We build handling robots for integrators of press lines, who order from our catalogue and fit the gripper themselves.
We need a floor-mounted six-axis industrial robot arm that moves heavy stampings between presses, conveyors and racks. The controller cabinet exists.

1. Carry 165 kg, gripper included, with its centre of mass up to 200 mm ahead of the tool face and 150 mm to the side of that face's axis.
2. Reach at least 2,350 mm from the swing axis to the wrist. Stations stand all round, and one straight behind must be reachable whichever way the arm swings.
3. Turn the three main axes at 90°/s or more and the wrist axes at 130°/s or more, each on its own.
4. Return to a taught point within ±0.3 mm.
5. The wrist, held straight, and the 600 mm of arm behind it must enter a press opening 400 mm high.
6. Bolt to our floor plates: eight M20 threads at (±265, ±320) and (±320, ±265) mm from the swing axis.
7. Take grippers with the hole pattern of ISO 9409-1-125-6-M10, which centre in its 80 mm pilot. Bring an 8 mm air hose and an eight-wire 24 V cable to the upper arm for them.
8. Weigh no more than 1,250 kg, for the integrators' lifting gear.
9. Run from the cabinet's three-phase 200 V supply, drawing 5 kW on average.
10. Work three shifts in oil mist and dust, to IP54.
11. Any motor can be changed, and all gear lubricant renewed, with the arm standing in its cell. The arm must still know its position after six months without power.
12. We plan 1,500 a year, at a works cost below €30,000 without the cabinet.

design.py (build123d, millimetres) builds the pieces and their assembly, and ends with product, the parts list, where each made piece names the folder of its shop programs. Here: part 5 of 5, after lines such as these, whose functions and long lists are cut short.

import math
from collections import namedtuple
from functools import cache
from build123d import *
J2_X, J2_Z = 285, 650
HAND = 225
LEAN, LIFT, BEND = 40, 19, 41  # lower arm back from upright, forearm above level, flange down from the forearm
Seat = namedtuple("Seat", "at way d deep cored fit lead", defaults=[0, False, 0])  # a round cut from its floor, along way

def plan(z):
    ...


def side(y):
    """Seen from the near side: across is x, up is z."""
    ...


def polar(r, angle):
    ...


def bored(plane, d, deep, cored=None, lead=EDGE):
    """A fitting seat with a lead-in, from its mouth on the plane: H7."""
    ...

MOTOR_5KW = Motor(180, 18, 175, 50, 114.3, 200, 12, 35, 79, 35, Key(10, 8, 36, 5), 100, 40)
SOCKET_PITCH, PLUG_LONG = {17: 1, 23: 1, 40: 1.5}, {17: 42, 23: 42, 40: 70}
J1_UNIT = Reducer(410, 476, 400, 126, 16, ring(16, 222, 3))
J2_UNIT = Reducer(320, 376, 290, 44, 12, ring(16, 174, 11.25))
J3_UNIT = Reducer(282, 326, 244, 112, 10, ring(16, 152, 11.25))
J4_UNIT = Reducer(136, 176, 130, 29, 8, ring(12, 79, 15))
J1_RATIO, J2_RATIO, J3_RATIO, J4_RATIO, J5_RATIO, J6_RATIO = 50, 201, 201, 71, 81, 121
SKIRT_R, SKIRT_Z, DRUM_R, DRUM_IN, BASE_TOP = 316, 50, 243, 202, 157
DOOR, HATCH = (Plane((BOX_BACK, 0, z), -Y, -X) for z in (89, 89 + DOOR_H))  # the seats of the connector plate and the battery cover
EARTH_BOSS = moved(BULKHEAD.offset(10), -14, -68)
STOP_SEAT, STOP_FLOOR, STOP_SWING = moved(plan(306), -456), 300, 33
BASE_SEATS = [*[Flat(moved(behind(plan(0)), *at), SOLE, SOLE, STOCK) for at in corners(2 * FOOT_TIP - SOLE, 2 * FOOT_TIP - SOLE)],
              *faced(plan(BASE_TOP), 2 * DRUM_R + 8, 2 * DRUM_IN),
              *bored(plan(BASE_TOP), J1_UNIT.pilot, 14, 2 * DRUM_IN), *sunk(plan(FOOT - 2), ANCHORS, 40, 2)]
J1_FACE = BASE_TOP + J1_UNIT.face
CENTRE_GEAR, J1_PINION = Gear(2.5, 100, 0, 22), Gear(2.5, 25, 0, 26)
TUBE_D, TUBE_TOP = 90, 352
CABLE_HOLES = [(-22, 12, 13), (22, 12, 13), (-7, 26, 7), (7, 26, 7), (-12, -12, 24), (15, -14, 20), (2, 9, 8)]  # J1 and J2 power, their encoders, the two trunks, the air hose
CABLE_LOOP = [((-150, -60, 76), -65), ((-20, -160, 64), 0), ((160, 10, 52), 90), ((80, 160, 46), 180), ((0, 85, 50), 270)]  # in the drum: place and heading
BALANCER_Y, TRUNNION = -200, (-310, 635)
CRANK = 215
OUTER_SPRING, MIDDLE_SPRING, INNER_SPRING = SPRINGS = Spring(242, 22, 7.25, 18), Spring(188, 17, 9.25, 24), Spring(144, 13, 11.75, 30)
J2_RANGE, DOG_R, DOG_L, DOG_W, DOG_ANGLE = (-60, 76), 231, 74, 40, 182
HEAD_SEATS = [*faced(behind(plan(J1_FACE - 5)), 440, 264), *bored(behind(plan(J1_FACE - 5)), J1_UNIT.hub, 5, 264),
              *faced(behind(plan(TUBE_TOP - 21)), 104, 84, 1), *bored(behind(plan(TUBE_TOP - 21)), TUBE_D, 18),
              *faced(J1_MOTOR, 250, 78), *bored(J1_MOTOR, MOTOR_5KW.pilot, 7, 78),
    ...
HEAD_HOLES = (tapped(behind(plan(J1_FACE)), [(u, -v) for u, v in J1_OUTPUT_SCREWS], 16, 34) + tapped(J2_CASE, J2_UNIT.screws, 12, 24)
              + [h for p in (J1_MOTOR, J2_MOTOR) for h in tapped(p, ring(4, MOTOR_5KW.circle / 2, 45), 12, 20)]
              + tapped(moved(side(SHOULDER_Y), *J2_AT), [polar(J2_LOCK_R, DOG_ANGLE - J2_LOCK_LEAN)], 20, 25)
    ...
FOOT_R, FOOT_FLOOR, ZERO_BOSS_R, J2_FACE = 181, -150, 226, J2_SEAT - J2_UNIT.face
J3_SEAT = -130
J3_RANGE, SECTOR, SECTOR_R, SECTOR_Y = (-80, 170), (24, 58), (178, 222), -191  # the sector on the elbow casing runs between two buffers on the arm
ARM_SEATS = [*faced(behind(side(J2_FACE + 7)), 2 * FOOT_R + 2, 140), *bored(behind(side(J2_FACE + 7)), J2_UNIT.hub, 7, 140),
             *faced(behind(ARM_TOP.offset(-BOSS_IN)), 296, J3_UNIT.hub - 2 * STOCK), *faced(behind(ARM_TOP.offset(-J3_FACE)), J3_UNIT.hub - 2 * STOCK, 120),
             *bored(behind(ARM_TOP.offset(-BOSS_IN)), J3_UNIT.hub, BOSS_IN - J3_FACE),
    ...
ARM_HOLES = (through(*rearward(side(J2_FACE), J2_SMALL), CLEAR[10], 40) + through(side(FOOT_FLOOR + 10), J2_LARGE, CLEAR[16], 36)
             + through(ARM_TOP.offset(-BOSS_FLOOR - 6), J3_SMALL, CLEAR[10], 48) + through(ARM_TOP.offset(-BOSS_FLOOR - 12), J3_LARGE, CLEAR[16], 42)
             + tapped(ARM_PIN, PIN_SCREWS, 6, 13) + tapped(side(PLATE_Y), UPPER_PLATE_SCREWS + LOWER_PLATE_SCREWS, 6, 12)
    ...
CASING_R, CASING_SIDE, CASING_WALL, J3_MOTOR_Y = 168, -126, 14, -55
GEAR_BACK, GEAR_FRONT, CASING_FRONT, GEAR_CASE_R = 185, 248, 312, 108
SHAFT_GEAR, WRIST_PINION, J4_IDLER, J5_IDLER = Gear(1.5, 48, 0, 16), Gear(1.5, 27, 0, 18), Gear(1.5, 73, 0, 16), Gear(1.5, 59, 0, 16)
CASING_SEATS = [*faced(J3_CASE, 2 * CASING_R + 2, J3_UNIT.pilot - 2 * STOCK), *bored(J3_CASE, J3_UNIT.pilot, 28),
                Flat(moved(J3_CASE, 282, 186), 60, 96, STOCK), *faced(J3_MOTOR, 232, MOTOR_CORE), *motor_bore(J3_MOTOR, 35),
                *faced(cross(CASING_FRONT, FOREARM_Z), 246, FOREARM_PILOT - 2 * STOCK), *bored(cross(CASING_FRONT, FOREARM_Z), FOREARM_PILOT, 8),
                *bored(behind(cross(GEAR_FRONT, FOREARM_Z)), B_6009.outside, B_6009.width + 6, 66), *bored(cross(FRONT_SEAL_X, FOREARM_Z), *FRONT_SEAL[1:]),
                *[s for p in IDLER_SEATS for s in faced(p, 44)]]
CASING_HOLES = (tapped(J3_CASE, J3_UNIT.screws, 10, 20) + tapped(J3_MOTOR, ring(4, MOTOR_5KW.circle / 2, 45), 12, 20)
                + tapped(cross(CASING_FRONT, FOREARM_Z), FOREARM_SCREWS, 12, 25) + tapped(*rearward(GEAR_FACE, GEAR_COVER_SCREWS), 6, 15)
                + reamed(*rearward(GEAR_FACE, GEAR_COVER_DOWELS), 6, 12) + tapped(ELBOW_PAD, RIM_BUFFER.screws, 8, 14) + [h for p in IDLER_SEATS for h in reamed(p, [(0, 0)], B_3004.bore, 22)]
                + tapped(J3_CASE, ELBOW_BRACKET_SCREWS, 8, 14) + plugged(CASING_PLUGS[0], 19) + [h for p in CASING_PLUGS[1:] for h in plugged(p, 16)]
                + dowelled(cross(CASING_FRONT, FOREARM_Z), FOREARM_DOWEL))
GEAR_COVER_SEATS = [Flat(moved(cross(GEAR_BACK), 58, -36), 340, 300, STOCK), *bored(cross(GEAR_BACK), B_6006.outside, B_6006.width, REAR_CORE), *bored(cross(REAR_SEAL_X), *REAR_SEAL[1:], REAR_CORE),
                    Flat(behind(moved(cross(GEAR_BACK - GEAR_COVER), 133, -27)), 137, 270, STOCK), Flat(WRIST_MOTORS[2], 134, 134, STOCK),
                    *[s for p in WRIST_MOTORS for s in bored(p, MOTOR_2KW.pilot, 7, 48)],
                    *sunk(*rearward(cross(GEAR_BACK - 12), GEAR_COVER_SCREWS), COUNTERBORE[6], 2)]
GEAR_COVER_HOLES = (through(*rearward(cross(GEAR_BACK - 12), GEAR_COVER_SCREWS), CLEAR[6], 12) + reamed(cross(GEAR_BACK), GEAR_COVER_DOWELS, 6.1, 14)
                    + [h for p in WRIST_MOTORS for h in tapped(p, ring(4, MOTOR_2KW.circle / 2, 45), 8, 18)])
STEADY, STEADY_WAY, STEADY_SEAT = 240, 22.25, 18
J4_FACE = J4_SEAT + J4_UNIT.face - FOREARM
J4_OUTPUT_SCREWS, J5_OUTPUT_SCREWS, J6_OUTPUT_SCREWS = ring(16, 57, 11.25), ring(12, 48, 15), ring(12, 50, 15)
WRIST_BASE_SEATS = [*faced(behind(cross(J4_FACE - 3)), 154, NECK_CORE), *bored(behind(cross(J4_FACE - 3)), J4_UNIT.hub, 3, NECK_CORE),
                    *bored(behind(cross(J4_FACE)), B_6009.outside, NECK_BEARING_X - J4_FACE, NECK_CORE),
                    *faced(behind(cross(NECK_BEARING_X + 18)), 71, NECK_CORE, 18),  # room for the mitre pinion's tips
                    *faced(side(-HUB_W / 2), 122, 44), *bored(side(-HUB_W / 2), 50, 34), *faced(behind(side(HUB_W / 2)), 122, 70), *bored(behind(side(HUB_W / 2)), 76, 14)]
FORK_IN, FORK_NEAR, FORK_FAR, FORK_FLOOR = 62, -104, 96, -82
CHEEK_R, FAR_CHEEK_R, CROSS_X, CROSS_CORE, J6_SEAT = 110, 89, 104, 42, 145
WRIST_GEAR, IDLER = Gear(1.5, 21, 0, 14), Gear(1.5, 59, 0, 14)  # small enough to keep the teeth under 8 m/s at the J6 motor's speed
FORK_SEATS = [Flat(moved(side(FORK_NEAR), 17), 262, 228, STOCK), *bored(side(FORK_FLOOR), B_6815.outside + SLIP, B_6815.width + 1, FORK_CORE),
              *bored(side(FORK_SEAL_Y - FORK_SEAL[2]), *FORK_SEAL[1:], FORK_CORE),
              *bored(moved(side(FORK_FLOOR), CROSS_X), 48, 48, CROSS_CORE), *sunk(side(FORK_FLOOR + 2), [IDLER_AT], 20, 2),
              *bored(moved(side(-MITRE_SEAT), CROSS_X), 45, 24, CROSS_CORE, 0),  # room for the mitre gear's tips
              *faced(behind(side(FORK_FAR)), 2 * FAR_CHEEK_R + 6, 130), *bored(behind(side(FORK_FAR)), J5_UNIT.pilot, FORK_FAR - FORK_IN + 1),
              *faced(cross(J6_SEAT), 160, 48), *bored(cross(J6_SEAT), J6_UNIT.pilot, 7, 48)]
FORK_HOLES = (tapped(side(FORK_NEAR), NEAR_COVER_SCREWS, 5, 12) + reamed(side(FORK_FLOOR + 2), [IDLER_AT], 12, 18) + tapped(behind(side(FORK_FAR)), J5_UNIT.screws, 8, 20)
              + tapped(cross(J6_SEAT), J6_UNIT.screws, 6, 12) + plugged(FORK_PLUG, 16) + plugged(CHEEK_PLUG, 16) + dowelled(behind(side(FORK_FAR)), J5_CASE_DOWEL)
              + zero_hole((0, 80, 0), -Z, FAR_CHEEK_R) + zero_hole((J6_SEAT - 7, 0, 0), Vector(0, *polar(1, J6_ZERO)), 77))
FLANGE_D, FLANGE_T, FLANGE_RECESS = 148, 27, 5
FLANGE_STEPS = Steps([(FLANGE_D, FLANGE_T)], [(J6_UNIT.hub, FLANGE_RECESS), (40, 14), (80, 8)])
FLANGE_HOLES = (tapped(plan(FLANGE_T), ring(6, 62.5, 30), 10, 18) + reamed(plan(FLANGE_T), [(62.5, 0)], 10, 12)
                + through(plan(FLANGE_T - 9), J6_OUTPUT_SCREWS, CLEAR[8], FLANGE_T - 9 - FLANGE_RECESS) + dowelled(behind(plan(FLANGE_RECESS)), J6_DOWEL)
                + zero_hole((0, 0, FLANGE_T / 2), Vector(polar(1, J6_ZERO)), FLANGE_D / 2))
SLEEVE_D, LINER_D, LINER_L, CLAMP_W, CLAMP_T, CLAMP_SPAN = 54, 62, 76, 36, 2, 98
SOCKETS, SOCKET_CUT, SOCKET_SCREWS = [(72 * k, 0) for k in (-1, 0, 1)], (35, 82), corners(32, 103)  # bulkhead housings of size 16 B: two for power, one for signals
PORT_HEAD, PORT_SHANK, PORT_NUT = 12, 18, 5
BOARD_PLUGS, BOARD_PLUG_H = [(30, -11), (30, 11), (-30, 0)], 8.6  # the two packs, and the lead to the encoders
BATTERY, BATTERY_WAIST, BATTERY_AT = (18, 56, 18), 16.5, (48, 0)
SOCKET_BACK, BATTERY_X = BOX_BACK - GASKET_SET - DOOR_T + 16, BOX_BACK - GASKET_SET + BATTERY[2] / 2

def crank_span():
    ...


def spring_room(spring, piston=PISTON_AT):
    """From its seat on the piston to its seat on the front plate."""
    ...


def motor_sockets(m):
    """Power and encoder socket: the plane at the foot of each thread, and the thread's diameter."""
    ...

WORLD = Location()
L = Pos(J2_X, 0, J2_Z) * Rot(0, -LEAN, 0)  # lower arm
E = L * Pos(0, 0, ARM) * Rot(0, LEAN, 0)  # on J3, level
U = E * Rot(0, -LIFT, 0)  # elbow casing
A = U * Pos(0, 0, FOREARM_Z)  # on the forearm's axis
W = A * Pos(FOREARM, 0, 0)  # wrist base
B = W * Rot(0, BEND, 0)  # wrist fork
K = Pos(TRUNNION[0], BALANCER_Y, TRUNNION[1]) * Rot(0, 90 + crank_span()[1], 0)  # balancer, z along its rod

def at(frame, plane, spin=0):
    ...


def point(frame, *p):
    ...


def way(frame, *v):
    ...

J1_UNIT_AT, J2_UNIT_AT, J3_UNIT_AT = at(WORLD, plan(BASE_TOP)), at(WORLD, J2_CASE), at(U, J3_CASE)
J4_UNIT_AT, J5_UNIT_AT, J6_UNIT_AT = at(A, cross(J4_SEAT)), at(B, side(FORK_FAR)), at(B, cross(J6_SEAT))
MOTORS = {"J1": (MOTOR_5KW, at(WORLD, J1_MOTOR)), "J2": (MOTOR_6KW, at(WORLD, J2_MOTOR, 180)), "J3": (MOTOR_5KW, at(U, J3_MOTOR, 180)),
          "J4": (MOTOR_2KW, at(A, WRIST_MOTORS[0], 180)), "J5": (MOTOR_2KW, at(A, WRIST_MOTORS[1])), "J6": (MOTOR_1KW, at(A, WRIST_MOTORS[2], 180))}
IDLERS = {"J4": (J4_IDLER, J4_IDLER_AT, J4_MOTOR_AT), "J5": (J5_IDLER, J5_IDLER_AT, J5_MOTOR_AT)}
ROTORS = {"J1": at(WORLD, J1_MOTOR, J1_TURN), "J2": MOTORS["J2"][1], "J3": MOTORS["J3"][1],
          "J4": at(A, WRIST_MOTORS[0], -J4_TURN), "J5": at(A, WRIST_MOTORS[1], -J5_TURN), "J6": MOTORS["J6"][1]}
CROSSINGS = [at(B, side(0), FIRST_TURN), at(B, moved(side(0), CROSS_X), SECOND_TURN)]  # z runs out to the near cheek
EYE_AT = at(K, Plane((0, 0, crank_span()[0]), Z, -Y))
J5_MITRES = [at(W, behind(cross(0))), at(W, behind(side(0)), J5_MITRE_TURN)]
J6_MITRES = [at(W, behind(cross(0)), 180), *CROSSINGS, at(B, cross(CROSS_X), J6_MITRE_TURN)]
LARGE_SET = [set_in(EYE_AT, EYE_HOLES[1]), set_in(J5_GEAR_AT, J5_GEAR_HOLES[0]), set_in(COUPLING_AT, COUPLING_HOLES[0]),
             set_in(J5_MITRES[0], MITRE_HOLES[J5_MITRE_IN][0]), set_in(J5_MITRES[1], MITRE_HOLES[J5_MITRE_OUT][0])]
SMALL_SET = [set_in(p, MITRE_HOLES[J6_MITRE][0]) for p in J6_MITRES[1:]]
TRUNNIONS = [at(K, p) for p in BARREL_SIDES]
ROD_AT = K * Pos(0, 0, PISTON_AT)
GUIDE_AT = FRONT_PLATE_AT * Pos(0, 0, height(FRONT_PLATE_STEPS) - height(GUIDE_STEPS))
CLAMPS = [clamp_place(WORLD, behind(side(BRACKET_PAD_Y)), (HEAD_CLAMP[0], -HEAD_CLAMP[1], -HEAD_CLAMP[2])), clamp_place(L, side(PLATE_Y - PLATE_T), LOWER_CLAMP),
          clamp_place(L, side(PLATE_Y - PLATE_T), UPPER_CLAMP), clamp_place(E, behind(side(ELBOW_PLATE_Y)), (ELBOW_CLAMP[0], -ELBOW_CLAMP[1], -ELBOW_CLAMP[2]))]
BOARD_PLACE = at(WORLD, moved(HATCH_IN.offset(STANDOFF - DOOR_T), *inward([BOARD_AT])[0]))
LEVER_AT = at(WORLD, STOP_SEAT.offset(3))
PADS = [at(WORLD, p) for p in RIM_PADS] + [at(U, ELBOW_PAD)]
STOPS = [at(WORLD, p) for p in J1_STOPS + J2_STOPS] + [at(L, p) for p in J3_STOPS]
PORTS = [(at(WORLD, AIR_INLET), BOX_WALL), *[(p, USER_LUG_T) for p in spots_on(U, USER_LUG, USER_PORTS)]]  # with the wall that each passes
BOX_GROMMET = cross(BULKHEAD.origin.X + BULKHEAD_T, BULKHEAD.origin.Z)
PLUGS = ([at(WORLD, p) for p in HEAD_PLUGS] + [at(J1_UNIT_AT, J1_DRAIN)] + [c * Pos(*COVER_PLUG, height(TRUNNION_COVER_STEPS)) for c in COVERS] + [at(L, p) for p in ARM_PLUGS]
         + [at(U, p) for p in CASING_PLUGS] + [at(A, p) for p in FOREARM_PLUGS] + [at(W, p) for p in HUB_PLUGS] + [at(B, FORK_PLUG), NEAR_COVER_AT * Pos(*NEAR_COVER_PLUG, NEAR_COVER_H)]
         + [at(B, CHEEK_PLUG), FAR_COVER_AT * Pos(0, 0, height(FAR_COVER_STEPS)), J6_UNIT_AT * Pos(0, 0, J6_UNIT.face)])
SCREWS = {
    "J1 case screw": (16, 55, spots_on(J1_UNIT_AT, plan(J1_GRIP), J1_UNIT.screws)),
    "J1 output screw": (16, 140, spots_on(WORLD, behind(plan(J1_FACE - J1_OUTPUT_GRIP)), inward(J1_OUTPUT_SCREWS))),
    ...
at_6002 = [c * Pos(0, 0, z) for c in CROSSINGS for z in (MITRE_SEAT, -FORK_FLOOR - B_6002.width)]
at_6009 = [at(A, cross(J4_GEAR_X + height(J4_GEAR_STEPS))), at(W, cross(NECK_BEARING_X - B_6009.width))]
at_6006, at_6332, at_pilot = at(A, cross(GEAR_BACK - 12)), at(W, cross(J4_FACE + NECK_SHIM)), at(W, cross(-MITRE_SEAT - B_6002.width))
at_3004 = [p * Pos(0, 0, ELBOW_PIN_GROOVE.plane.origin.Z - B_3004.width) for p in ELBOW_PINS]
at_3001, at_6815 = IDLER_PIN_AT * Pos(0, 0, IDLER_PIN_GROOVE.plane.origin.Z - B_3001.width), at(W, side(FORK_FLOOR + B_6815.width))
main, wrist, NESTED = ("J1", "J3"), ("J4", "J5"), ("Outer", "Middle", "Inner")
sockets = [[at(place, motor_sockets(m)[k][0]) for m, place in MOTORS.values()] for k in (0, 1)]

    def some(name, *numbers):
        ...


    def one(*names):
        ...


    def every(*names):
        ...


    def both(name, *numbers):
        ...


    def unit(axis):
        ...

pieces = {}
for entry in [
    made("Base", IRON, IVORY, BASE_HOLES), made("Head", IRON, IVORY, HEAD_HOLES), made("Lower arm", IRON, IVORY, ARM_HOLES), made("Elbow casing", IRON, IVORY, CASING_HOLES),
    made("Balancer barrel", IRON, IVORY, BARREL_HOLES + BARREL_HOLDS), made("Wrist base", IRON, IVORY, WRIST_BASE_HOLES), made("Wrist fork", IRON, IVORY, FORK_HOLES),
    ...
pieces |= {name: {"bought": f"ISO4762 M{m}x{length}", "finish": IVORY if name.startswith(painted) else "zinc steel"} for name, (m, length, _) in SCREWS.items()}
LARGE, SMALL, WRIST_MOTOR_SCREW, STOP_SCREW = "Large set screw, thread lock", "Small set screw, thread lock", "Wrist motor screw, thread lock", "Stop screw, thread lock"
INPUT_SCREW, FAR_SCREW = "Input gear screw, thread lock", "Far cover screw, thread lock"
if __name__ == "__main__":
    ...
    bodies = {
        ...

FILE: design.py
        "J5 rotor": ["Wrist motor rotor-2", "J5 pinion-1", "Wrist pinion washer-2", "Wrist pinion screw, thread lock-2"],
        "J5 shaft": one("J5 shaft", "J5 gear", "J5 mitre pinion", "J5 pinion shim", "V-ring seal", "Rear bearing inner ring", "Neck bearing inner ring", "Pilot bearing outer ring")
        + some("Steady bearing", 1, 2) + some("Wide key", 3, 4) + some(LARGE, 2, 4) + ["Shaft bearing inner ring-2"],
        "J5 input": one("J5 reducer input", "J5 mitre gear", "J5 gear shim", "J5 input key") + some(LARGE, 5),
        "wrist fork": one("Wrist fork", "J5 reducer case", "J6 reducer case", "J6 O-ring", "Near cheek cover", "Far cheek cover", "Bearing sleeve", "Idler pin", "Idler bearing inner ring",
                          "Idler pin circlip", "Fork bearing outer ring", "Fork seal")
        + every("J5 case screw", "J6 case screw", "Near cover screw, thread lock", FAR_SCREW) + some("Cross bearing outer ring", 3, 4) + some("Grease plug", 15, 16, 17, 18) + ["Wrist O-ring-2", "Joint dowel-8"],
        "J6 shaft": one("J6 motor rotor", "J6 coupling", "J6 shaft", "J6 mitre gear", "J6 mitre shim", "Pilot bearing inner ring", "Pilot washer", "Shaft end washer", "Shaft end screw, thread lock")
        + some("Square key", 1, 2) + some(LARGE, 3),
        "first cross shaft": ["Cross shaft-1", "Cross shaft circlip-1", "Wrist gear-1", "J6 mitre gear-2", "J6 mitre shim-2", f"{SMALL}-1"] + some("Square key", 3, 4) + some("Cross bearing inner ring", 1, 2),
        "idler": one("Idler gear", "Idler gear circlip", "Idler bearing outer ring"),
        "second cross shaft": ["Cross shaft-2", "Cross shaft circlip-2", "Wrist gear-2", "J6 mitre gear-3", "J6 mitre shim-3", f"{SMALL}-2"] + some("Square key", 5, 6) + some("Cross bearing inner ring", 3, 4),
        "J6 input": ["J6 reducer input-1", "J6 mitre gear-4", "J6 mitre shim-4", "Square key-7", f"{SMALL}-3"],
        "tool flange": one("Tool flange", "J6 reducer output") + every("Tool flange screw") + ["Joint dowel-7", "Grease plug-19"],
    }

    def hinge(name, on, moves, place, axis=(0, 0, 1), limits=None):
        return {"name": name, "type": "hinge", "on": on, "moves": moves, "at": list(place.position), "axis": way(place, *axis), **({"range": limits} if limits else {})}

    def spindle(name, on, place, axis=(0, 0, 1)):
        return hinge(name, on, name, place, axis)

    # The controller's limits and the brakes stop each axis, and keep the wrist off head, base and floor. Behind them the buffers of J1 to J3 hold the drives' peak torque at under 20 MPa.
    # Crushed to half they stop J3 from full speed, and J1 and J2 at full load and reach from about a third of it; a buffer is renewed after such a blow
    stroke = [math.dist(TRUNNION, (J2_X + u, J2_Z + v)) - crank_span()[0] for u, v in (polar(CRANK, 181.5), polar(CRANK, 180 - J2_RANGE[1]))]
    joints = [
        hinge("J1", "base", "head", J1_UNIT_AT * Pos(0, 0, 56), limits=[-180, 180]),
        hinge("J2", "head", "lower arm", J2_UNIT_AT, (0, 0, -1), [a + LEAN for a in J2_RANGE]),
        hinge("J3", "lower arm", "upper arm", J3_UNIT_AT * Pos(0, 0, 35), limits=[a + LEAN - LIFT for a in J3_RANGE]),
        hinge("J4", "upper arm", "wrist base", J4_UNIT_AT * Pos(0, 0, -30), limits=[-360, 360]),
        hinge("J5", "wrist base", "wrist fork", W, (0, -1, 0), [-130 + BEND, 130 + BEND]),
        hinge("J6", "wrist fork", "tool flange", J6_UNIT_AT * Pos(0, 0, 26), limits=[-360, 360]),
        hinge("stop lever", "base", "stop lever", LEVER_AT, limits=[-STOP_SWING, STOP_SWING]), spindle("balancer", "head", K, (0, 1, 0)),
        {"name": "balancer rod", "type": "slide", "on": "balancer", "moves": "balancer rod", "at": list(GUIDE_AT.position), "axis": way(K, 0, 0, 1), "range": [stroke[0] - 1, stroke[1] + 1]},
        spindle("J1 centre gear", "head", J1_UNIT_AT * Pos(0, 0, 66)), spindle("J1 rotor", "head", ROTORS["J1"]),
        spindle("J2 rotor", "head", ROTORS["J2"]), spindle("J3 rotor", "upper arm", ROTORS["J3"], (0, 0, -1)),
        spindle("J4 shaft", "upper arm", at_6009[0]), spindle("J4 rotor", "upper arm", ROTORS["J4"], (0, 0, -1)),
        *[spindle(f"{a} idler", "upper arm", p, (0, 0, -1)) for a, p in zip(wrist, at_3004)],
        spindle("J5 input", "wrist fork", at(W, side(FORK_FAR))), spindle("J5 shaft", "wrist base", at_6009[1]), spindle("J5 rotor", "upper arm", ROTORS["J5"], (0, 0, -1)),
        spindle("J6 input", "wrist fork", J6_UNIT_AT), spindle("second cross shaft", "wrist fork", at_6002[2]), spindle("idler", "wrist fork", at_3001),
        spindle("first cross shaft", "wrist fork", at_6002[0]), spindle("J6 shaft", "wrist base", at_pilot),  # its rear end runs in the J6 motor, on the upper arm
    ]

    def reduced(follows, drive, ratio, axis):
        return {"follows": follows, "drive": drive, "ratio": ratio, "between": one(f"{axis} reducer input", f"{axis} reducer output"), "unit": True}

    def geared(follows, drive, ratio, follower, driver):
        return {"follows": follows, "drive": drive, "ratio": ratio, "between": [follower, driver]}

    def over_idler(axis):
        idler = IDLERS[axis][0]
        return [geared(f"{axis} idler", f"{axis} shaft", -SHAFT_GEAR.teeth / idler.teeth, f"{axis} idler-1", f"{axis} gear-1"),
                geared(f"{axis} rotor", f"{axis} idler", -idler.teeth / WRIST_PINION.teeth, f"{axis} pinion-1", f"{axis} idler-1")]

    couples = [
        reduced("J1 centre gear", "J1", -J1_RATIO, "J1"), geared("J1 rotor", "J1 centre gear", -CENTRE_GEAR.teeth / J1_PINION.teeth, "J1 pinion-1", "Centre gear-1"),
        reduced("J2 rotor", "J2", J2_RATIO, "J2"), reduced("J3 rotor", "J3", -J3_RATIO, "J3"),
        reduced("J4 shaft", "J4", J4_RATIO, "J4"), *over_idler("J4"),
        reduced("J5 input", "J5", -J5_RATIO, "J5"), geared("J5 shaft", "J5 input", -(J5_RATIO - 1) / J5_RATIO, "J5 mitre pinion-1", "J5 mitre gear-1"),  # the input is reckoned from the fork
        *over_idler("J5"),
        reduced("J6 input", "J6", J6_RATIO, "J6"), geared("second cross shaft", "J6 input", -1, "J6 mitre gear-3", "J6 mitre gear-4"),
        geared("idler", "second cross shaft", -WRIST_GEAR.teeth / IDLER.teeth, "Idler gear-1", "Wrist gear-2"),
        geared("first cross shaft", "idler", -IDLER.teeth / WRIST_GEAR.teeth, "Wrist gear-1", "Idler gear-1"),
        geared("J6 shaft", "first cross shaft", 1, "J6 mitre gear-1", "J6 mitre gear-2"),
    ]

    def drive(joint, motor, n, rated, peak, ratio, speed, most=math.inf, **more):
        """The motor's torques through the gearing, which passes on 80%; most is the J2 reducer's rating, or the load moment that the wrist may hold (its reducers' ratings are for the mean of a cycle)."""
        return {"joint": joint, "by": [f"{motor} stator-{n}", f"{motor} rotor-{n}"], "rated": min(round(rated * ratio * 0.8), most), "peak": round(peak * ratio * 0.8), "speed": speed, "brake": True, **more}

    # peak torques are the controller's limits, inside the motor's peak and the reducer's start and stop torque of 2.5 times its rating
    drives = [drive("J1", "Main motor", 1, 24, 60, J1_RATIO * CENTRE_GEAR.teeth / J1_PINION.teeth, 110), drive("J2", "J2 motor", 1, 28.6, 68, J2_RATIO, 110, 4410),
              drive("J3", "Main motor", 2, 24, 48, J3_RATIO, 110), drive("J4", "Wrist motor", 1, 9.5, 19, J4_RATIO * SHAFT_GEAR.teeth / WRIST_PINION.teeth, 175, 921),
              drive("J5", "Wrist motor", 2, 9.5, 16, J5_RATIO * SHAFT_GEAR.teeth / WRIST_PINION.teeth, 150, 921, **{"with": "J4"}),
              drive("J6", "J6 motor", 1, 5.7, 10, J6_RATIO, 240, 490, **{"with": "J4"})]

    pressed = [("Cable tube-1", "Head-1"), ("Cable tube seal-1", "J1 reducer output-1"), ("Rod wiper-1", "Rod guide-1"), ("Cable grommet-1", "Base-1"), ("Cable grommet-2", "Cable tube-1"),
               ("Eye bearing inner ring-1", "Crank pin-1"), ("J4 gear-1", "J4 shaft-1"), ("Shaft bearing inner ring-1", "J4 shaft-1"), ("J5 gear-1", "J5 shaft-1"),
               ("Rear bearing inner ring-1", "J5 shaft-1"), ("Shaft bearing inner ring-2", "J5 mitre pinion-1"),
               ("Fork seal-1", "Wrist fork-1"), ("J4 shaft seal-1", "Elbow casing-1"), ("J5 shaft seal-1", "Gear cover-1"),
               ("Tube edge ring-1", "Cable tube-1"), ("J4 input seal-1", "Forearm-1"), ("V-ring seal-1", "J5 shaft-1"), ("Fork bearing inner ring-1", "Wrist trunnion-1"),
               ("Bearing sleeve-1", "Wrist fork-1"), ("Idler pin-1", "Wrist fork-1"), ("Idler bearing outer ring-1", "Idler gear-1")]
    pressed += [(f"Joint dowel-{n}", host) for n, host in enumerate(one("Head", "Lower arm", "Lower arm", "Elbow casing", "Wrist base", "Wrist base", "Tool flange", "Wrist fork"), 1)]
    for n in (1, 2):
        pressed += [(f"Rod bush-{n}", "Rod guide-1"), (f"Trunnion-{n}", "Balancer barrel-1"), (f"Trunnion bearing inner ring-{n}", f"Trunnion-{n}"), (f"Trunnion seal-{n}", "Head-1"),
                    (f"Elbow idler pin-{n}", "Elbow casing-1"), (f"Elbow idler bearing outer ring-{n}", f"{wrist[n - 1]} idler-1"), (f"Steady bearing-{n}", "J5 shaft-1"),
                    (f"Gear cover dowel-{n}", "Elbow casing-1"), (f"Wrist gear-{n}", f"Cross shaft-{n}"), (f"Strap stud-{n}", "Battery cover-1")]
    for n in (1, 2, 3, 4):
        pressed += [(f"Cross bearing inner ring-{n}", f"Cross shaft-{(n + 1) // 2}"), (f"Standoff-{n}", "Battery cover-1")]

    def put(copies, frame=None, direction=(0, 0, 1), travel=0):
        return {"put": [copies] if isinstance(copies, str) else copies, **({"from": way(frame, *direction), "travel": travel} if travel else {})}

    def put_by(copy, frame, *moves):
        return {"put": [copy], "path": [list((frame * Pos(*m)).position - frame.position) for m in moves]}

    def drive_in(name, *numbers):
        """Screws that go in the same way."""
        m, length, places = SCREWS[name]
        numbers = numbers or range(1, len(places) + 1)
        return put(some(name, *numbers), places[numbers[0] - 1], travel=length + 2 * m)

    def set_screw_in(name, n):
        return put(f"{name}-{n}", (LARGE_SET if name == LARGE else SMALL_SET)[n - 1], travel=30)

    def group(name, *steps):
        return {"group": name, "steps": list(steps)}

    def motor(name, n):
        return [f"{name} stator-{n}", f"{name} rotor-{n}"]

    def geared_motor(axis, name, n):
        """The reducer's input gear is screwed to the motor on the bench, and goes in with it."""
        return [group(f"{axis} drive", put(motor(name, n)), put(f"{axis} reducer input-1", WORLD, NEAR, 60), drive_in(INPUT_SCREW, n)), put(f"@{axis} drive", WORLD, FAR, 140)]

    def cross_unit(n, holder):
        c, k = CROSSINGS[n - 1], 2 * n
        return [put(holder), put(both("Cross bearing", k - 1), c, DOWN, 30), put(f"Cross shaft-{n}", c, UP, 90), put(both("Cross bearing", k), c, UP, 40),
                put(f"J6 mitre shim-{n + 1}", c, DOWN, 30), put(f"Square key-{k + 1}", c, AHEAD, 20), put(f"J6 mitre gear-{n + 1}", c, DOWN, 40), set_screw_in(SMALL, n)]

    def buffers(*numbers):
        copies = some("Stop buffer", 1, 2, 3, 4) + some("Elbow stop buffer", 1, 2)
        return [step for n in numbers for step in (put(copies[n - 1], STOPS[n - 1], UP, 24), drive_in(STOP_SCREW, 2 * n - 1, 2 * n))]

    def idler_set(n, axis):
        return [group(f"{axis} idler set", put(f"{axis} idler-1"), put(both("Elbow idler bearing", n), A, BACK, 30), put(f"Elbow idler circlip-{n}", A, BACK, 20),
                      put(f"Elbow idler pin-{n}", A, AHEAD, 30), put(f"Elbow pin circlip-{n}", A, BACK, 20)), put(f"@{axis} idler set", A, BACK, 90)]

    def port(copy, n):
        return [put(copy, PORTS[n - 1][0], UP, 30), put(f"Panel nut-{n}", PORTS[n - 1][0], DOWN, 20)]

    UP, DOWN, AHEAD, BACK, NEAR, FAR = (0, 0, 1), (0, 0, -1), (1, 0, 0), (-1, 0, 0), (0, -1, 0), (0, 1, 0)
    # The base stands on trestles for the J1 output screws. The balancer is closed in a press, and pinned on its jacking screws with the lower arm upright, not in this pose.
    order = [
        put("Base-1"), *buffers(1, 2), put("Cable grommet-1", WORLD, AHEAD, 80),
        put("Lever washer-1", WORLD, UP, 50), put("Stop lever-1", WORLD, UP, 50), put("Lever shim-1", WORLD, UP, 30), put("Lever pivot-1", WORLD, UP, 70),
        put("J1 O-ring-1", WORLD, UP, 20),
        group("J1 unit", put(unit("J1")), put("Cable tube seal-1", WORLD, DOWN, 30), put("Centre gear-1", WORLD, UP, 30), drive_in("Centre gear screw")),
        put("@J1 unit", WORLD, UP, 60), drive_in("J1 case screw"), group("turntable", put("Head-1"), put("Cable tube-1", WORLD, DOWN, 90), put("Cable grommet-2", WORLD, UP, 40),
                                                                         put("Tube edge ring-1", WORLD, DOWN, 30), put("Joint dowel-1", WORLD, DOWN, 30), put("Grease plug-1", WORLD, UP, 600)),
        put("@turntable", WORLD, UP, 220), drive_in("J1 output screw"),
        group("J1 drive", put(motor("Main motor", 1)), put("J1 pinion-1", WORLD, DOWN, 60), put("J1 pinion washer-1", WORLD, DOWN, 20), drive_in("J1 pinion screw, thread lock")),
        put("@J1 drive", WORLD, UP, 130), drive_in("Main motor screw", 1, 2, 3, 4),
        *buffers(3, 4),
        put("J2 O-ring-1", WORLD, NEAR, 20), put(unit("J2")[:2], WORLD, NEAR, 170), drive_in("J2 case screw"),
        *geared_motor("J2", "J2 motor", 1), drive_in("Main motor screw", 5, 6, 7, 8),
        group("arm", put("Lower arm-1"), put(some("Joint dowel", 2, 3), WORLD, FAR, 50), *buffers(5, 6)), put("@arm", WORLD, NEAR, 60), drive_in("J2 small screw"), drive_in("J2 large screw"),
        group("spring pack", put("Balancer rod-1"), put("Piston-1", K, DOWN, 60), put("Piston nut-1", K, DOWN, 40), *[put(f"{name} spring-1", K, UP, 500) for name in NESTED[::-1]],
              group("guide", put("Rod guide-1"), put("Rod bush-1", K, DOWN, 50), put("Rod bush-2", K, UP, 60), put("Rod wiper-1", K, UP, 20),
                    put("Front plate-1", K, DOWN, 190), drive_in("Rod guide screw, thread lock")),
              put("@guide", K, UP, 300), put("Rod eye-1", K, UP, 40), set_screw_in(LARGE, 1), put(both("Eye bearing"), EYE_AT, UP, 50), put("Eye circlip-1", EYE_AT, UP, 20),
              put("Balancer barrel-1", K, DOWN, 520), drive_in("Front plate screw")),
        *[put(f"Trunnion seal-{n}", t, UP, 50) for n, t in enumerate(TRUNNIONS, 1)], put("@spring pack", K, DOWN, 600),
        *[step for n, t in enumerate(TRUNNIONS, 1) for step in (put(f"Trunnion-{n}", t, UP, 80), put(both("Trunnion bearing", n), t, UP, 50), put(f"Trunnion shim-{n}", t, UP, 20),
                                                                put(f"Trunnion cover-{n}", t, UP, 30), drive_in("Trunnion cover screw, thread lock", *range(4 * n - 3, 4 * n + 1)))],
        put("Crank pin-1", WORLD, NEAR, 200), put("Crank pin cover-1", WORLD, NEAR, 30), drive_in("Crank pin screw"), put(some("Barrel plug, thread lock", 1, 2, 3), K, DOWN, 20),
        group("elbow", put("Elbow casing-1"), put("J4 shaft seal-1", A, AHEAD, 50), group("J4 line", put("J4 shaft-1"), put(both("Shaft bearing"), A, BACK, 60)), put("@J4 line", A, BACK, 760),
              put("Wide key-2", A, FAR, 20), put("Casing circlip-1", A, BACK, 80), put_by("Wide key-1", A, (0, 4, 0), (-80, 0, 0)), put("J4 gear-1", A, BACK, 80), put("J4 gear circlip-1", A, BACK, 60),
              *idler_set(1, "J4"), *idler_set(2, "J5"), put("Joint dowel-4", A, AHEAD, 20), put("J3 O-ring-1", WORLD, NEAR, 20), put(unit("J3")[:2], WORLD, NEAR, 60), drive_in("J3 case screw")),
        put("@elbow", WORLD, FAR, 60), drive_in("J3 small screw"), drive_in("J3 large screw"),
        group("forearm", put("Forearm-1"), put("J4 input seal-1", A, AHEAD, 100)), put("@forearm", A, AHEAD, 640), put(some("Forearm washer", *range(1, 13)), A, AHEAD, 20), drive_in("Forearm screw"),
        put("Wrist O-ring-1", A, AHEAD, 20), put(unit("J4"), A, AHEAD, 110), drive_in("J4 case screw"),
        group("J5 line", put("J5 shaft-1"), put("Steady bearing-1", A, BACK, STEADY + 10), put("Steady bearing-2", A, AHEAD, STEADY + 10),
              put("V-ring seal-1", A, BACK, 70), put("Wide key-3", A, FAR, 20), put("J5 gear-1", A, BACK, 60), set_screw_in(LARGE, 2), put(both("Rear bearing"), A, BACK, 30)),
        put("@J5 line", A, BACK, 1020),
        put(some("Gear cover dowel", 1, 2), A, BACK, 30), group("cover", put("Gear cover-1"), put("J5 shaft seal-1", A, AHEAD, 30)), put_by("@cover", A, (-28, 0, 0), (0, 0, 400)), drive_in("Gear cover screw"),
        *[step for n, a in enumerate(wrist, 1) for step in (
            group(f"{a} drive", put(motor("Wrist motor", n)), put(f"{a} pinion-1", A, AHEAD, 70), put(f"Wrist pinion washer-{n}", A, AHEAD, 40), drive_in("Wrist pinion screw, thread lock", n)),
            put(f"@{a} drive", A, BACK, 90), drive_in(WRIST_MOTOR_SCREW, *range(4 * n - 3, 4 * n + 1)))],
        group("J6 line", put("J6 shaft-1"), put("Square key-1", A, NEAR, 20), put("J6 coupling-1", A, BACK, 40), set_screw_in(LARGE, 3)),
        put("@J6 line", A, BACK, 1140),
        put(motor("J6 motor", 1), A, BACK, 70), drive_in(WRIST_MOTOR_SCREW, 9, 10, 11, 12),
        *geared_motor("J3", "Main motor", 2), drive_in("Main motor screw", 9, 10, 11, 12),
        put("Neck shim-1", A, AHEAD, 220), put(both("Neck bearing"), A, AHEAD, 220), put("Pilot washer-1", A, AHEAD, 40), put("Wide key-4", A, FAR, 20), put("Neck spacer-1", A, AHEAD, 220),
        group("J5 pinion set", put("J5 mitre pinion-1"), put("J5 pinion shim-1", A, BACK, 60), put(both("Shaft bearing", 2), A, BACK, 60)), put("@J5 pinion set", A, AHEAD, 90), set_screw_in(LARGE, 4),
        put(both("Pilot bearing"), A, AHEAD, 40), put("J6 mitre shim-1", A, AHEAD, 30), put_by("Square key-2", A, (0, -4, 0), (30, 0, 0)),
        put("J6 mitre gear-1", A, AHEAD, 40), put("Shaft end washer-1", A, AHEAD, 20), drive_in("Shaft end screw, thread lock"),
        group("neck", put("Wrist base-1"), put("Joint dowel-5", A, BACK, 20)), put("@neck", A, AHEAD, 220),
        *[put_by(f"J4 output screw-{n}", W, (44, 0, 0), (0, u, v)) for n, (u, v) in enumerate(J4_OUTPUT_SCREWS, 1)],
        group("fork", put("Wrist fork-1"), put("Fork seal-1", W, NEAR, 50), put("Joint dowel-8", W, FAR, 20)), put("@fork", B, AHEAD, 200), put("Joint dowel-6", W, FAR, 60),
        group("first crossing", *cross_unit(1, "Wrist trunnion-1"), put(both("Fork bearing"), W, FAR, 70)), put("@first crossing", W, NEAR, 110), drive_in("Wrist trunnion screw"),
        group("J5 unit", put(unit("J5")), put("J5 gear shim-1", W, NEAR, 40), put("J5 input key-1", J5_MITRES[1], AHEAD, 20),
              put("J5 mitre gear-1", W, NEAR, 40), set_screw_in(LARGE, 5)), put("Wrist O-ring-2", W, FAR, 20), put("@J5 unit", W, FAR, 90),
        drive_in("J5 output screw"), drive_in("J5 case screw"), put("Far cheek cover-1", W, FAR, 40), drive_in(FAR_SCREW),
        group("second crossing", *cross_unit(2, "Bearing sleeve-1")), put("@second crossing", W, NEAR, 110),
        group("J6 unit", put(unit("J6")), put("J6 mitre shim-4", B, BACK, 40), put("Square key-7", J6_MITRES[3], AHEAD, 20),
              put("J6 mitre gear-4", B, BACK, 40), set_screw_in(SMALL, 3)), put("J6 O-ring-1", B, AHEAD, 20), put("@J6 unit", B, AHEAD, 50), drive_in("J6 case screw"),
        *[put_by(f"Square key-{2 * n + 2}", c, (4, 0, 0), (0, 0, 40)) for n, c in enumerate(CROSSINGS, 1)], put(some("Wrist gear", 1, 2), W, NEAR, 40),
        put(some("Cross shaft circlip", 1, 2), W, NEAR, 20),
        group("idler set", put("Idler gear-1"), put(both("Idler bearing"), W, NEAR, 20), put("Idler gear circlip-1", W, NEAR, 20), put("Idler pin-1", W, FAR, 30), put("Idler pin circlip-1", W, NEAR, 20)),
        put("@idler set", W, NEAR, 50),
        put("Near cheek cover-1", W, NEAR, 30), drive_in("Near cover screw, thread lock"),
        group("flange", put("Tool flange-1"), put("Joint dowel-7", B, BACK, 20)), put("@flange", B, AHEAD, 30), drive_in("Tool flange screw"),
        *[step for n, p in enumerate(PADS, 1) for step in (put(f"Buffer pad-{n}", p, UP, 30), drive_in("Buffer screw", 2 * n - 1, 2 * n))],
        *[put(f"Grease plug-{n}", p, UP, 20) for n, p in enumerate(PLUGS, 1) if n > 1],
        put(some("Pad plug, thread lock", 1, 2, 3, 4), WORLD, NEAR, 20), drive_in("Blanking screw, thread lock", 1, 2), drive_in("Blanking screw, thread lock", 3),
        *[put(f"{kind} plug-{n}", p, UP, 20) for kind, places in (("Main power", sockets[0][:3]), ("Wrist power", sockets[0][3:]), ("Encoder", sockets[1])) for n, p in enumerate(places, 1)],
        *[group(f"holder {n}", put(f"{name}-1"), put(f"Clamp liner-{n}", c, UP, 20), put(f"Harness clamp-{n}", c, UP, 70), drive_in("Clamp screw, thread lock", 2 * n - 1, 2 * n))
          for n, (name, c) in enumerate(zip(("Head bracket", "Lower harness plate", "Upper harness plate", "Elbow bracket"), CLAMPS), 1)],
        *[put(f"@holder {n}", WORLD, NEAR, 90) for n in (1, 2, 3, 4)], drive_in("Bracket screw, thread lock"), drive_in("Harness plate screw, thread lock"),
        *port("Air union-1", 1), *port("Air union-2", 2), *port("User socket-1", 3), put("Earth lug-1", WORLD, BACK, 250), put("Earth screw-1", WORLD, BACK, 260),
        group("socket plate", put("Connector plate-1"), put(some("Power socket", 1, 2) + one("Signal socket"), WORLD, BACK, 30), drive_in("Socket screw, thread lock")),
        group("battery plate", put("Battery cover-1"), put(some("Standoff", 1, 2, 3, 4) + some("Strap stud", 1, 2), WORLD, BACK, 20), put("Battery board-1", WORLD, AHEAD, 20),
              drive_in("Board screw, thread lock"), put("Battery pack-1", WORLD, AHEAD, 20), put("Battery pack-2", WORLD, AHEAD, 30), put("Battery strap-1", WORLD, AHEAD, 30),
              put(some("Strap nut", 1, 2), WORLD, AHEAD, 20)),
        put(some("Plate gasket", 1, 2), WORLD, BACK, 20), put(some("Gasket spacer", *range(1, 9)), WORLD, BACK, 20),
        put("@socket plate", WORLD, BACK, 50), put("@battery plate", WORLD, BACK, 50), drive_in("Back plate screw"), put("Anchor washer-1", WORLD, UP, 20), put("Anchor bolt-1", WORLD, UP, 90),
    ]

    def route(d, finish, *points):
        """Each point: body, frame, place and direction in that frame; with no direction it follows its neighbours."""
        places = [Vector(point(frame, *p)) for _, frame, p, _ in points]
        along = lambda k: list(((places[k + 1] - places[k]).normalized() + (places[k] - places[k - 1]).normalized()).normalized())
        return {"d": d, "finish": finish, "through": [[body, list(places[k]), way(frame, *v) if v else along(k)] for k, (body, frame, _, v) in enumerate(points)]}

    def liner_end(body, n, end, across=0, up=0, sense=1):
        return body, CLAMPS[n - 1], (across, end * LINER_L / 2, LINER_D / 2 + up), (0, sense, 0)

    # Supply, from the controller's cabinet through the three base sockets:
    #   3 x 200 V PWM from one amplifier an axis: J1 and J3 22 A and J2 26 A rated, 65 A peak on 4 x 4 mm2 and 70 A poles; J4 to J6 10 A rated, 30 A peak on 4 x 1.5 mm2
    #   socket 1 takes J1 and J2 on three two-pole 70 A modules; socket 2 takes J3 on two of them, and the wrist on their spare pole and two four-pole 40 A modules
    #   24 V, 6 x 1 A from the brake relays on socket 1's twelve-pole module, a pair in each motor cable; the cabinet's two-channel stop circuit drops these and the amplifiers' contactors
    #   5 V, 6 x 0.15 A and one serial pair for each absolute encoder; socket 3
    #   3.6 V, 0.3 mA from the two packs through the battery board to socket 3's backup pins, and from there to all encoders
    #   24 V, 2 A and six signals for the gripper from socket 3 to the user socket, and its air at 6 bar from union to union
    #   earth from socket 1 to the lug in the base, and in each motor cable
    # J1 and J2 have cables of their own; the others run as two trunks to the sleeve, and part again behind the elbow
    def at_socket(n, dz):
        return "base", WORLD, (SOCKET_BACK, -SOCKETS[n][0], DOOR.origin.Z + dz), AHEAD

    def from_base(start, hole):
        """From a socket or the air union through the box's grommet, round the drum and up the tube through its grommet; the loop takes J1's turn."""
        u, v, _ = CABLE_HOLES[hole]
        loop = [("base", Pos(*place) * Rot(0, 0, angle), (0, u, v), AHEAD) for place, angle in CABLE_LOOP]
        return [start, *[("base", at(WORLD, BOX_GROMMET), (u, v, z), UP) for z in (-24, 6)],
                *loop, *[("head", WORLD, (u, v, z), UP) for z in (150, TUBE_TOP - 22, TUBE_TOP + 4)]]

    def into(body, kind, n):
        d = motor_sockets(list(MOTORS.values())[n - 1][0])[kind][1]
        return body, sockets[kind][n - 1], (0, 0, PLUG_LONG[d]), DOWN

    def by(body, frame, *points):
        return [(body, frame, p, None) for p in points]

    def to_sleeve(across, up):
        return "head", CLAMPS[0], (across, -LINER_L / 2, LINER_D / 2 + up), (0, 1, -1)

    def arm_by(*points):
        return by("upper arm", U, *points)

    def from_sleeve(row, column, inward=2):
        """From the sleeve's upper end along the bracket's web, back above the J3 buffers' path, and so many steps inward over the casing's edge."""
        a, b = 11 * (row - 1), 11 * (column - 1.5)
        return [liner_end("upper arm", 4, -1, b, a, -1), ("upper arm", E, (128 + a, -315, 282 - b), FAR), ("upper arm", E, (122 + a, -220, 300 - b), FAR),
                ("upper arm", U, (130, -156 + a, 258 - b), BACK), *arm_by((30, -112 + a, 234 - b), (-42 + 0.6 * a, -80 + 0.7 * a, 198 - b))[:inward]]

    def to_port(n):
        return "upper arm", PORTS[n][0], (0, 0, -PORT_SHANK), UP

    POWER, SIGNAL, AIR = "black rubber", "black plastic", "blue plastic"
    cables = [
        route(13, POWER, *from_base(at_socket(0, 28), 0), *by("head", WORLD, (20, 36, 440), (100, 112, 484), (164, 146, 548)), into("head", 0, 1)),
        route(13, POWER, *from_base(at_socket(0, 4), 1), *by("head", WORLD, (74, 84, 450), (60, 240, 540), (64, 316, 622)), into("head", 0, 2)),
        route(7, SIGNAL, *from_base(at_socket(2, 20), 2), *by("head", WORLD, (10, 38, 500), (88, 110, 620)), into("head", 1, 1)),
        route(7, SIGNAL, *from_base(at_socket(2, 30), 3), *by("head", WORLD, (52, 62, 420), (50, 120, 470), (44, 274, 540), (110, 370, 630)), into("head", 1, 2)),
        route(24, POWER, *from_base(at_socket(1, -14), 4), *by("head", WORLD, (0, -100, 440), (8, -270, 420)), to_sleeve(0, -11)),
        route(20, SIGNAL, *from_base(at_socket(2, -8), 5), *by("head", WORLD, (26, -95, 425), (34, -270, 416)), to_sleeve(0, 13)),
        route(8, AIR, *from_base(("base", PORTS[0][0], (0, 0, -PORT_SHANK), DOWN), 6), *by("head", WORLD, (14, -95, 462), (20, -270, 440)), to_sleeve(18, 0)),
        route(SLEEVE_D, "#b9b2b4 fabric", liner_end("head", 1, -1), liner_end("head", 1, 1), *by("head", WORLD, (200, -388, 450)),
              *by("lower arm", L, (-62, -392, -52), (-20, -378, 50), (-40, -352, 180)), liner_end("lower arm", 2, -1),
              liner_end("lower arm", 2, 1), liner_end("lower arm", 3, -1), liner_end("lower arm", 3, 1), ("lower arm", L, (-84, -368, 1060), UP),
              liner_end("upper arm", 4, 1, sense=-1), liner_end("upper arm", 4, -1, sense=-1)),
        route(11, POWER, *from_sleeve(0, 3), *arm_by((-150, 20, 125), (-215, 125, 40)), into("upper arm", 0, 3)),
        route(7, SIGNAL, *from_sleeve(1, 3), *arm_by((-105, 50, 122), (-140, 190, 44)), into("upper arm", 1, 3)),
        route(9, POWER, *from_sleeve(2, 3, 1), *arm_by((2, -56, 180)), into("upper arm", 0, 4)),
        route(7, SIGNAL, *from_sleeve(2, 2, 1), *arm_by((-22, -66, 194), (-36, -14, 163)), into("upper arm", 1, 4)),
        route(9, POWER, *from_sleeve(0, 1), *arm_by((-92, 10, 186), (-100, 150, 236), (-70, 262, 282), (-26, 280, 289)), into("upper arm", 0, 5)),
        route(7, SIGNAL, *from_sleeve(1, 1), *arm_by((-80, 14, 190), (-88, 150, 246), (-80, 240, 286), (-54, 256, 289)), into("upper arm", 1, 5)),
        route(9, POWER, *from_sleeve(1, 0, 0), *arm_by((25, -152, 262)), into("upper arm", 0, 6)),
        route(7, SIGNAL, *from_sleeve(0, 0, 0), *arm_by((-5, -162, 262)), into("upper arm", 1, 6)),
        route(8, AIR, *from_sleeve(0, 2), *arm_by((-92, 10, 174), (-96, 160, 196), (0, 244, 204)), to_port(1)),
        route(7, SIGNAL, *from_sleeve(1, 2), *arm_by((-80, 14, 178), (-84, 160, 216), (0, 240, 234)), to_port(2)),
        *[route(2.5, "red plastic", ("base", WORLD, (BATTERY_X, y, HATCH.origin.Z + s * BATTERY[1] / 2), (0, 0, s)),
                *by("base", WORLD, (BATTERY_X + 10, y, HATCH.origin.Z + s * 41), (BATTERY_X + 26, y + 14, HATCH.origin.Z + s * 22)),
                ("base", BOARD_PLACE, (*plug_at, BOARD_PLUG_H), DOWN)) for s, y, plug_at in zip((1, -1), (BATTERY[0] / 2 - BATTERY_AT[0], -BATTERY[0] / 2 - BATTERY_AT[0]), BOARD_PLUGS)],
        route(4, SIGNAL, ("base", BOARD_PLACE, (*BOARD_PLUGS[2], BOARD_PLUG_H), UP), *by("base", WORLD, (-430, 70, 215), (-405, 10, 190), (-420, -60, 165)),
              ("base", WORLD, (SOCKET_BACK, -SOCKETS[2][0] - 10, 120), BACK)),
        route(4, "green plastic", ("base", WORLD, (SOCKET_BACK, -SOCKETS[0][0], 54), AHEAD), *by("base", WORLD, (-420, 30, 40), (-320, -58, 46)),
              ("base", at(WORLD, EARTH_BOSS), (-6, 0, 3), (1, 0, -0.5))),
    ]

    IN_LINE = (MOTOR_5KW.pilot, J1_UNIT.hub, J2_UNIT.pilot, J3_UNIT.pilot)  # the seats that place a main motor on its reducer

    def inspected(face, cuts, position, holes=(), hole_position=0.06):
        """The seating face is the datum; each bored seat and dowel hole has its fit and its place."""
        features = [{"at": list(s.at + s.way * s.deep / 2), "d": s.d, "size": "H7", "position": 0.04 if s.d in IN_LINE else position, "ra": 1.6}
                    for s in cuts if isinstance(s, Seat) and s.fit]
        features += [{"at": list(h.at - h.way * h.deep / 2), "d": h.d, "size": "H7", "position": hole_position} for h in holes if h.ream]
        return {"general": "ISO 2768-mK", "datums": [list(face)], "features": features}

    tolerances = {"Base": inspected((DRUM_R - 6, 0, BASE_TOP), BASE_SEATS, 0.1), "Head": inspected((J1_UNIT.hub / 2 - 6, 0, J1_FACE), HEAD_SEATS, 0.15, HEAD_HOLES, 0.1),
                  "Lower arm": inspected((0, J2_FACE, J2_UNIT.hub / 2 - 6), ARM_SEATS, 0.2, ARM_HOLES, 0.2),
                  "Elbow casing": inspected((0, J3_SEAT, 6 - CASING_R), CASING_SEATS, 0.1, CASING_HOLES),
                  "Gear cover": inspected((GEAR_BACK, 0, -GEAR_CASE_R / 2), GEAR_COVER_SEATS, 0.05, GEAR_COVER_HOLES),
                  "Wrist base": inspected((J4_FACE, 0, J4_UNIT.hub / 2 - 20), WRIST_BASE_SEATS, 0.05),
                  "Wrist fork": inspected((0, FORK_FAR, FAR_CHEEK_R - 6), FORK_SEATS, 0.05, FORK_HOLES),
                  "Tool flange": inspected((-FLANGE_D / 2 + 6, 0, FLANGE_T), bored(plan(FLANGE_T), *FLANGE_STEPS.inner[-1]), 0.05, FLANGE_HOLES)}

    product = {
        "name": "Six-axis industrial robot arm, 165 kg",
        "yearly": 1500,
        "pieces": pieces,
        "bodies": bodies,
        "joints": joints,
        "couples": couples,
        "loops": [{"between": ["balancer rod", "lower arm"], "at": list(EYE_AT.position), "axis": [0, 1, 0]}],
        "springs": [{"copy": f"{name} spring-1", "from": ["balancer rod", point(ROD_AT, 0, 0, s.seat)], "to": ["balancer", point(ROD_AT, 0, 0, s.seat + spring_room(s))]}
                    for name, s in zip(NESTED, SPRINGS)],
        "followers": [{"joint": "stop lever", "between": ["Stop lever-1", "Head-1"], "pushed": True}],
        "stops": [{"joint": "stop lever", "at": s * STOP_SWING, "between": ["Stop lever-1", f"Stop buffer-{n}"]} for n, s in ((1, -1), (2, 1))],
        "drives": drives,
        "tools": [{"on": "Tool flange-1", "at": point(B, HAND, 0, 0), "payload_kg": 165}],
        "joins": [[a, b, "press"] for a, b in pressed] + [[f"Clamp liner-{n}", f"Harness clamp-{n}", "clamp"] for n in (1, 2, 3, 4)]
        + [["Fork bearing outer ring-1", "Wrist fork-1", "glue"], ["Neck bearing inner ring-1", "J5 shaft-1", "glue"]],  # retaining compound, where a press would pinch a ring or load a bearing
        "cables": cables,
        "order": order,
        "show": [{"move": {"J1": -45, "J2": 62, "J3": 8, "J5": -5}, "seconds": 1.4}, {"move": {"J1": -45, "J2": 76, "J3": 8, "J5": 0, "J6": 90}, "seconds": 0.7},
                 {"move": {"J1": 20, "J2": 30, "J3": 10, "J4": 90, "J5": 0, "J6": 0}, "seconds": 1.3},
                 {"move": {"J1": 70, "J2": 70, "J3": 45, "J4": 180, "J5": 115, "J6": -180}, "seconds": 1.3},
                 {"move": {"J1": 0, "J2": 0, "J3": 0, "J4": 0, "J5": 0, "J6": 0}, "seconds": 1.5}],
        "stands": False,
        "mounted": ["Base-1"],
        "part_of": "press-tending cell, to whose floor plate it is bolted",
        "tolerances": tolerances,
        "spec": {"grams": 1100000, "volts": 200, "watts": 5000, "ip": 54, "mates": [["Tool flange-1", "PCD 125"]]},
    }
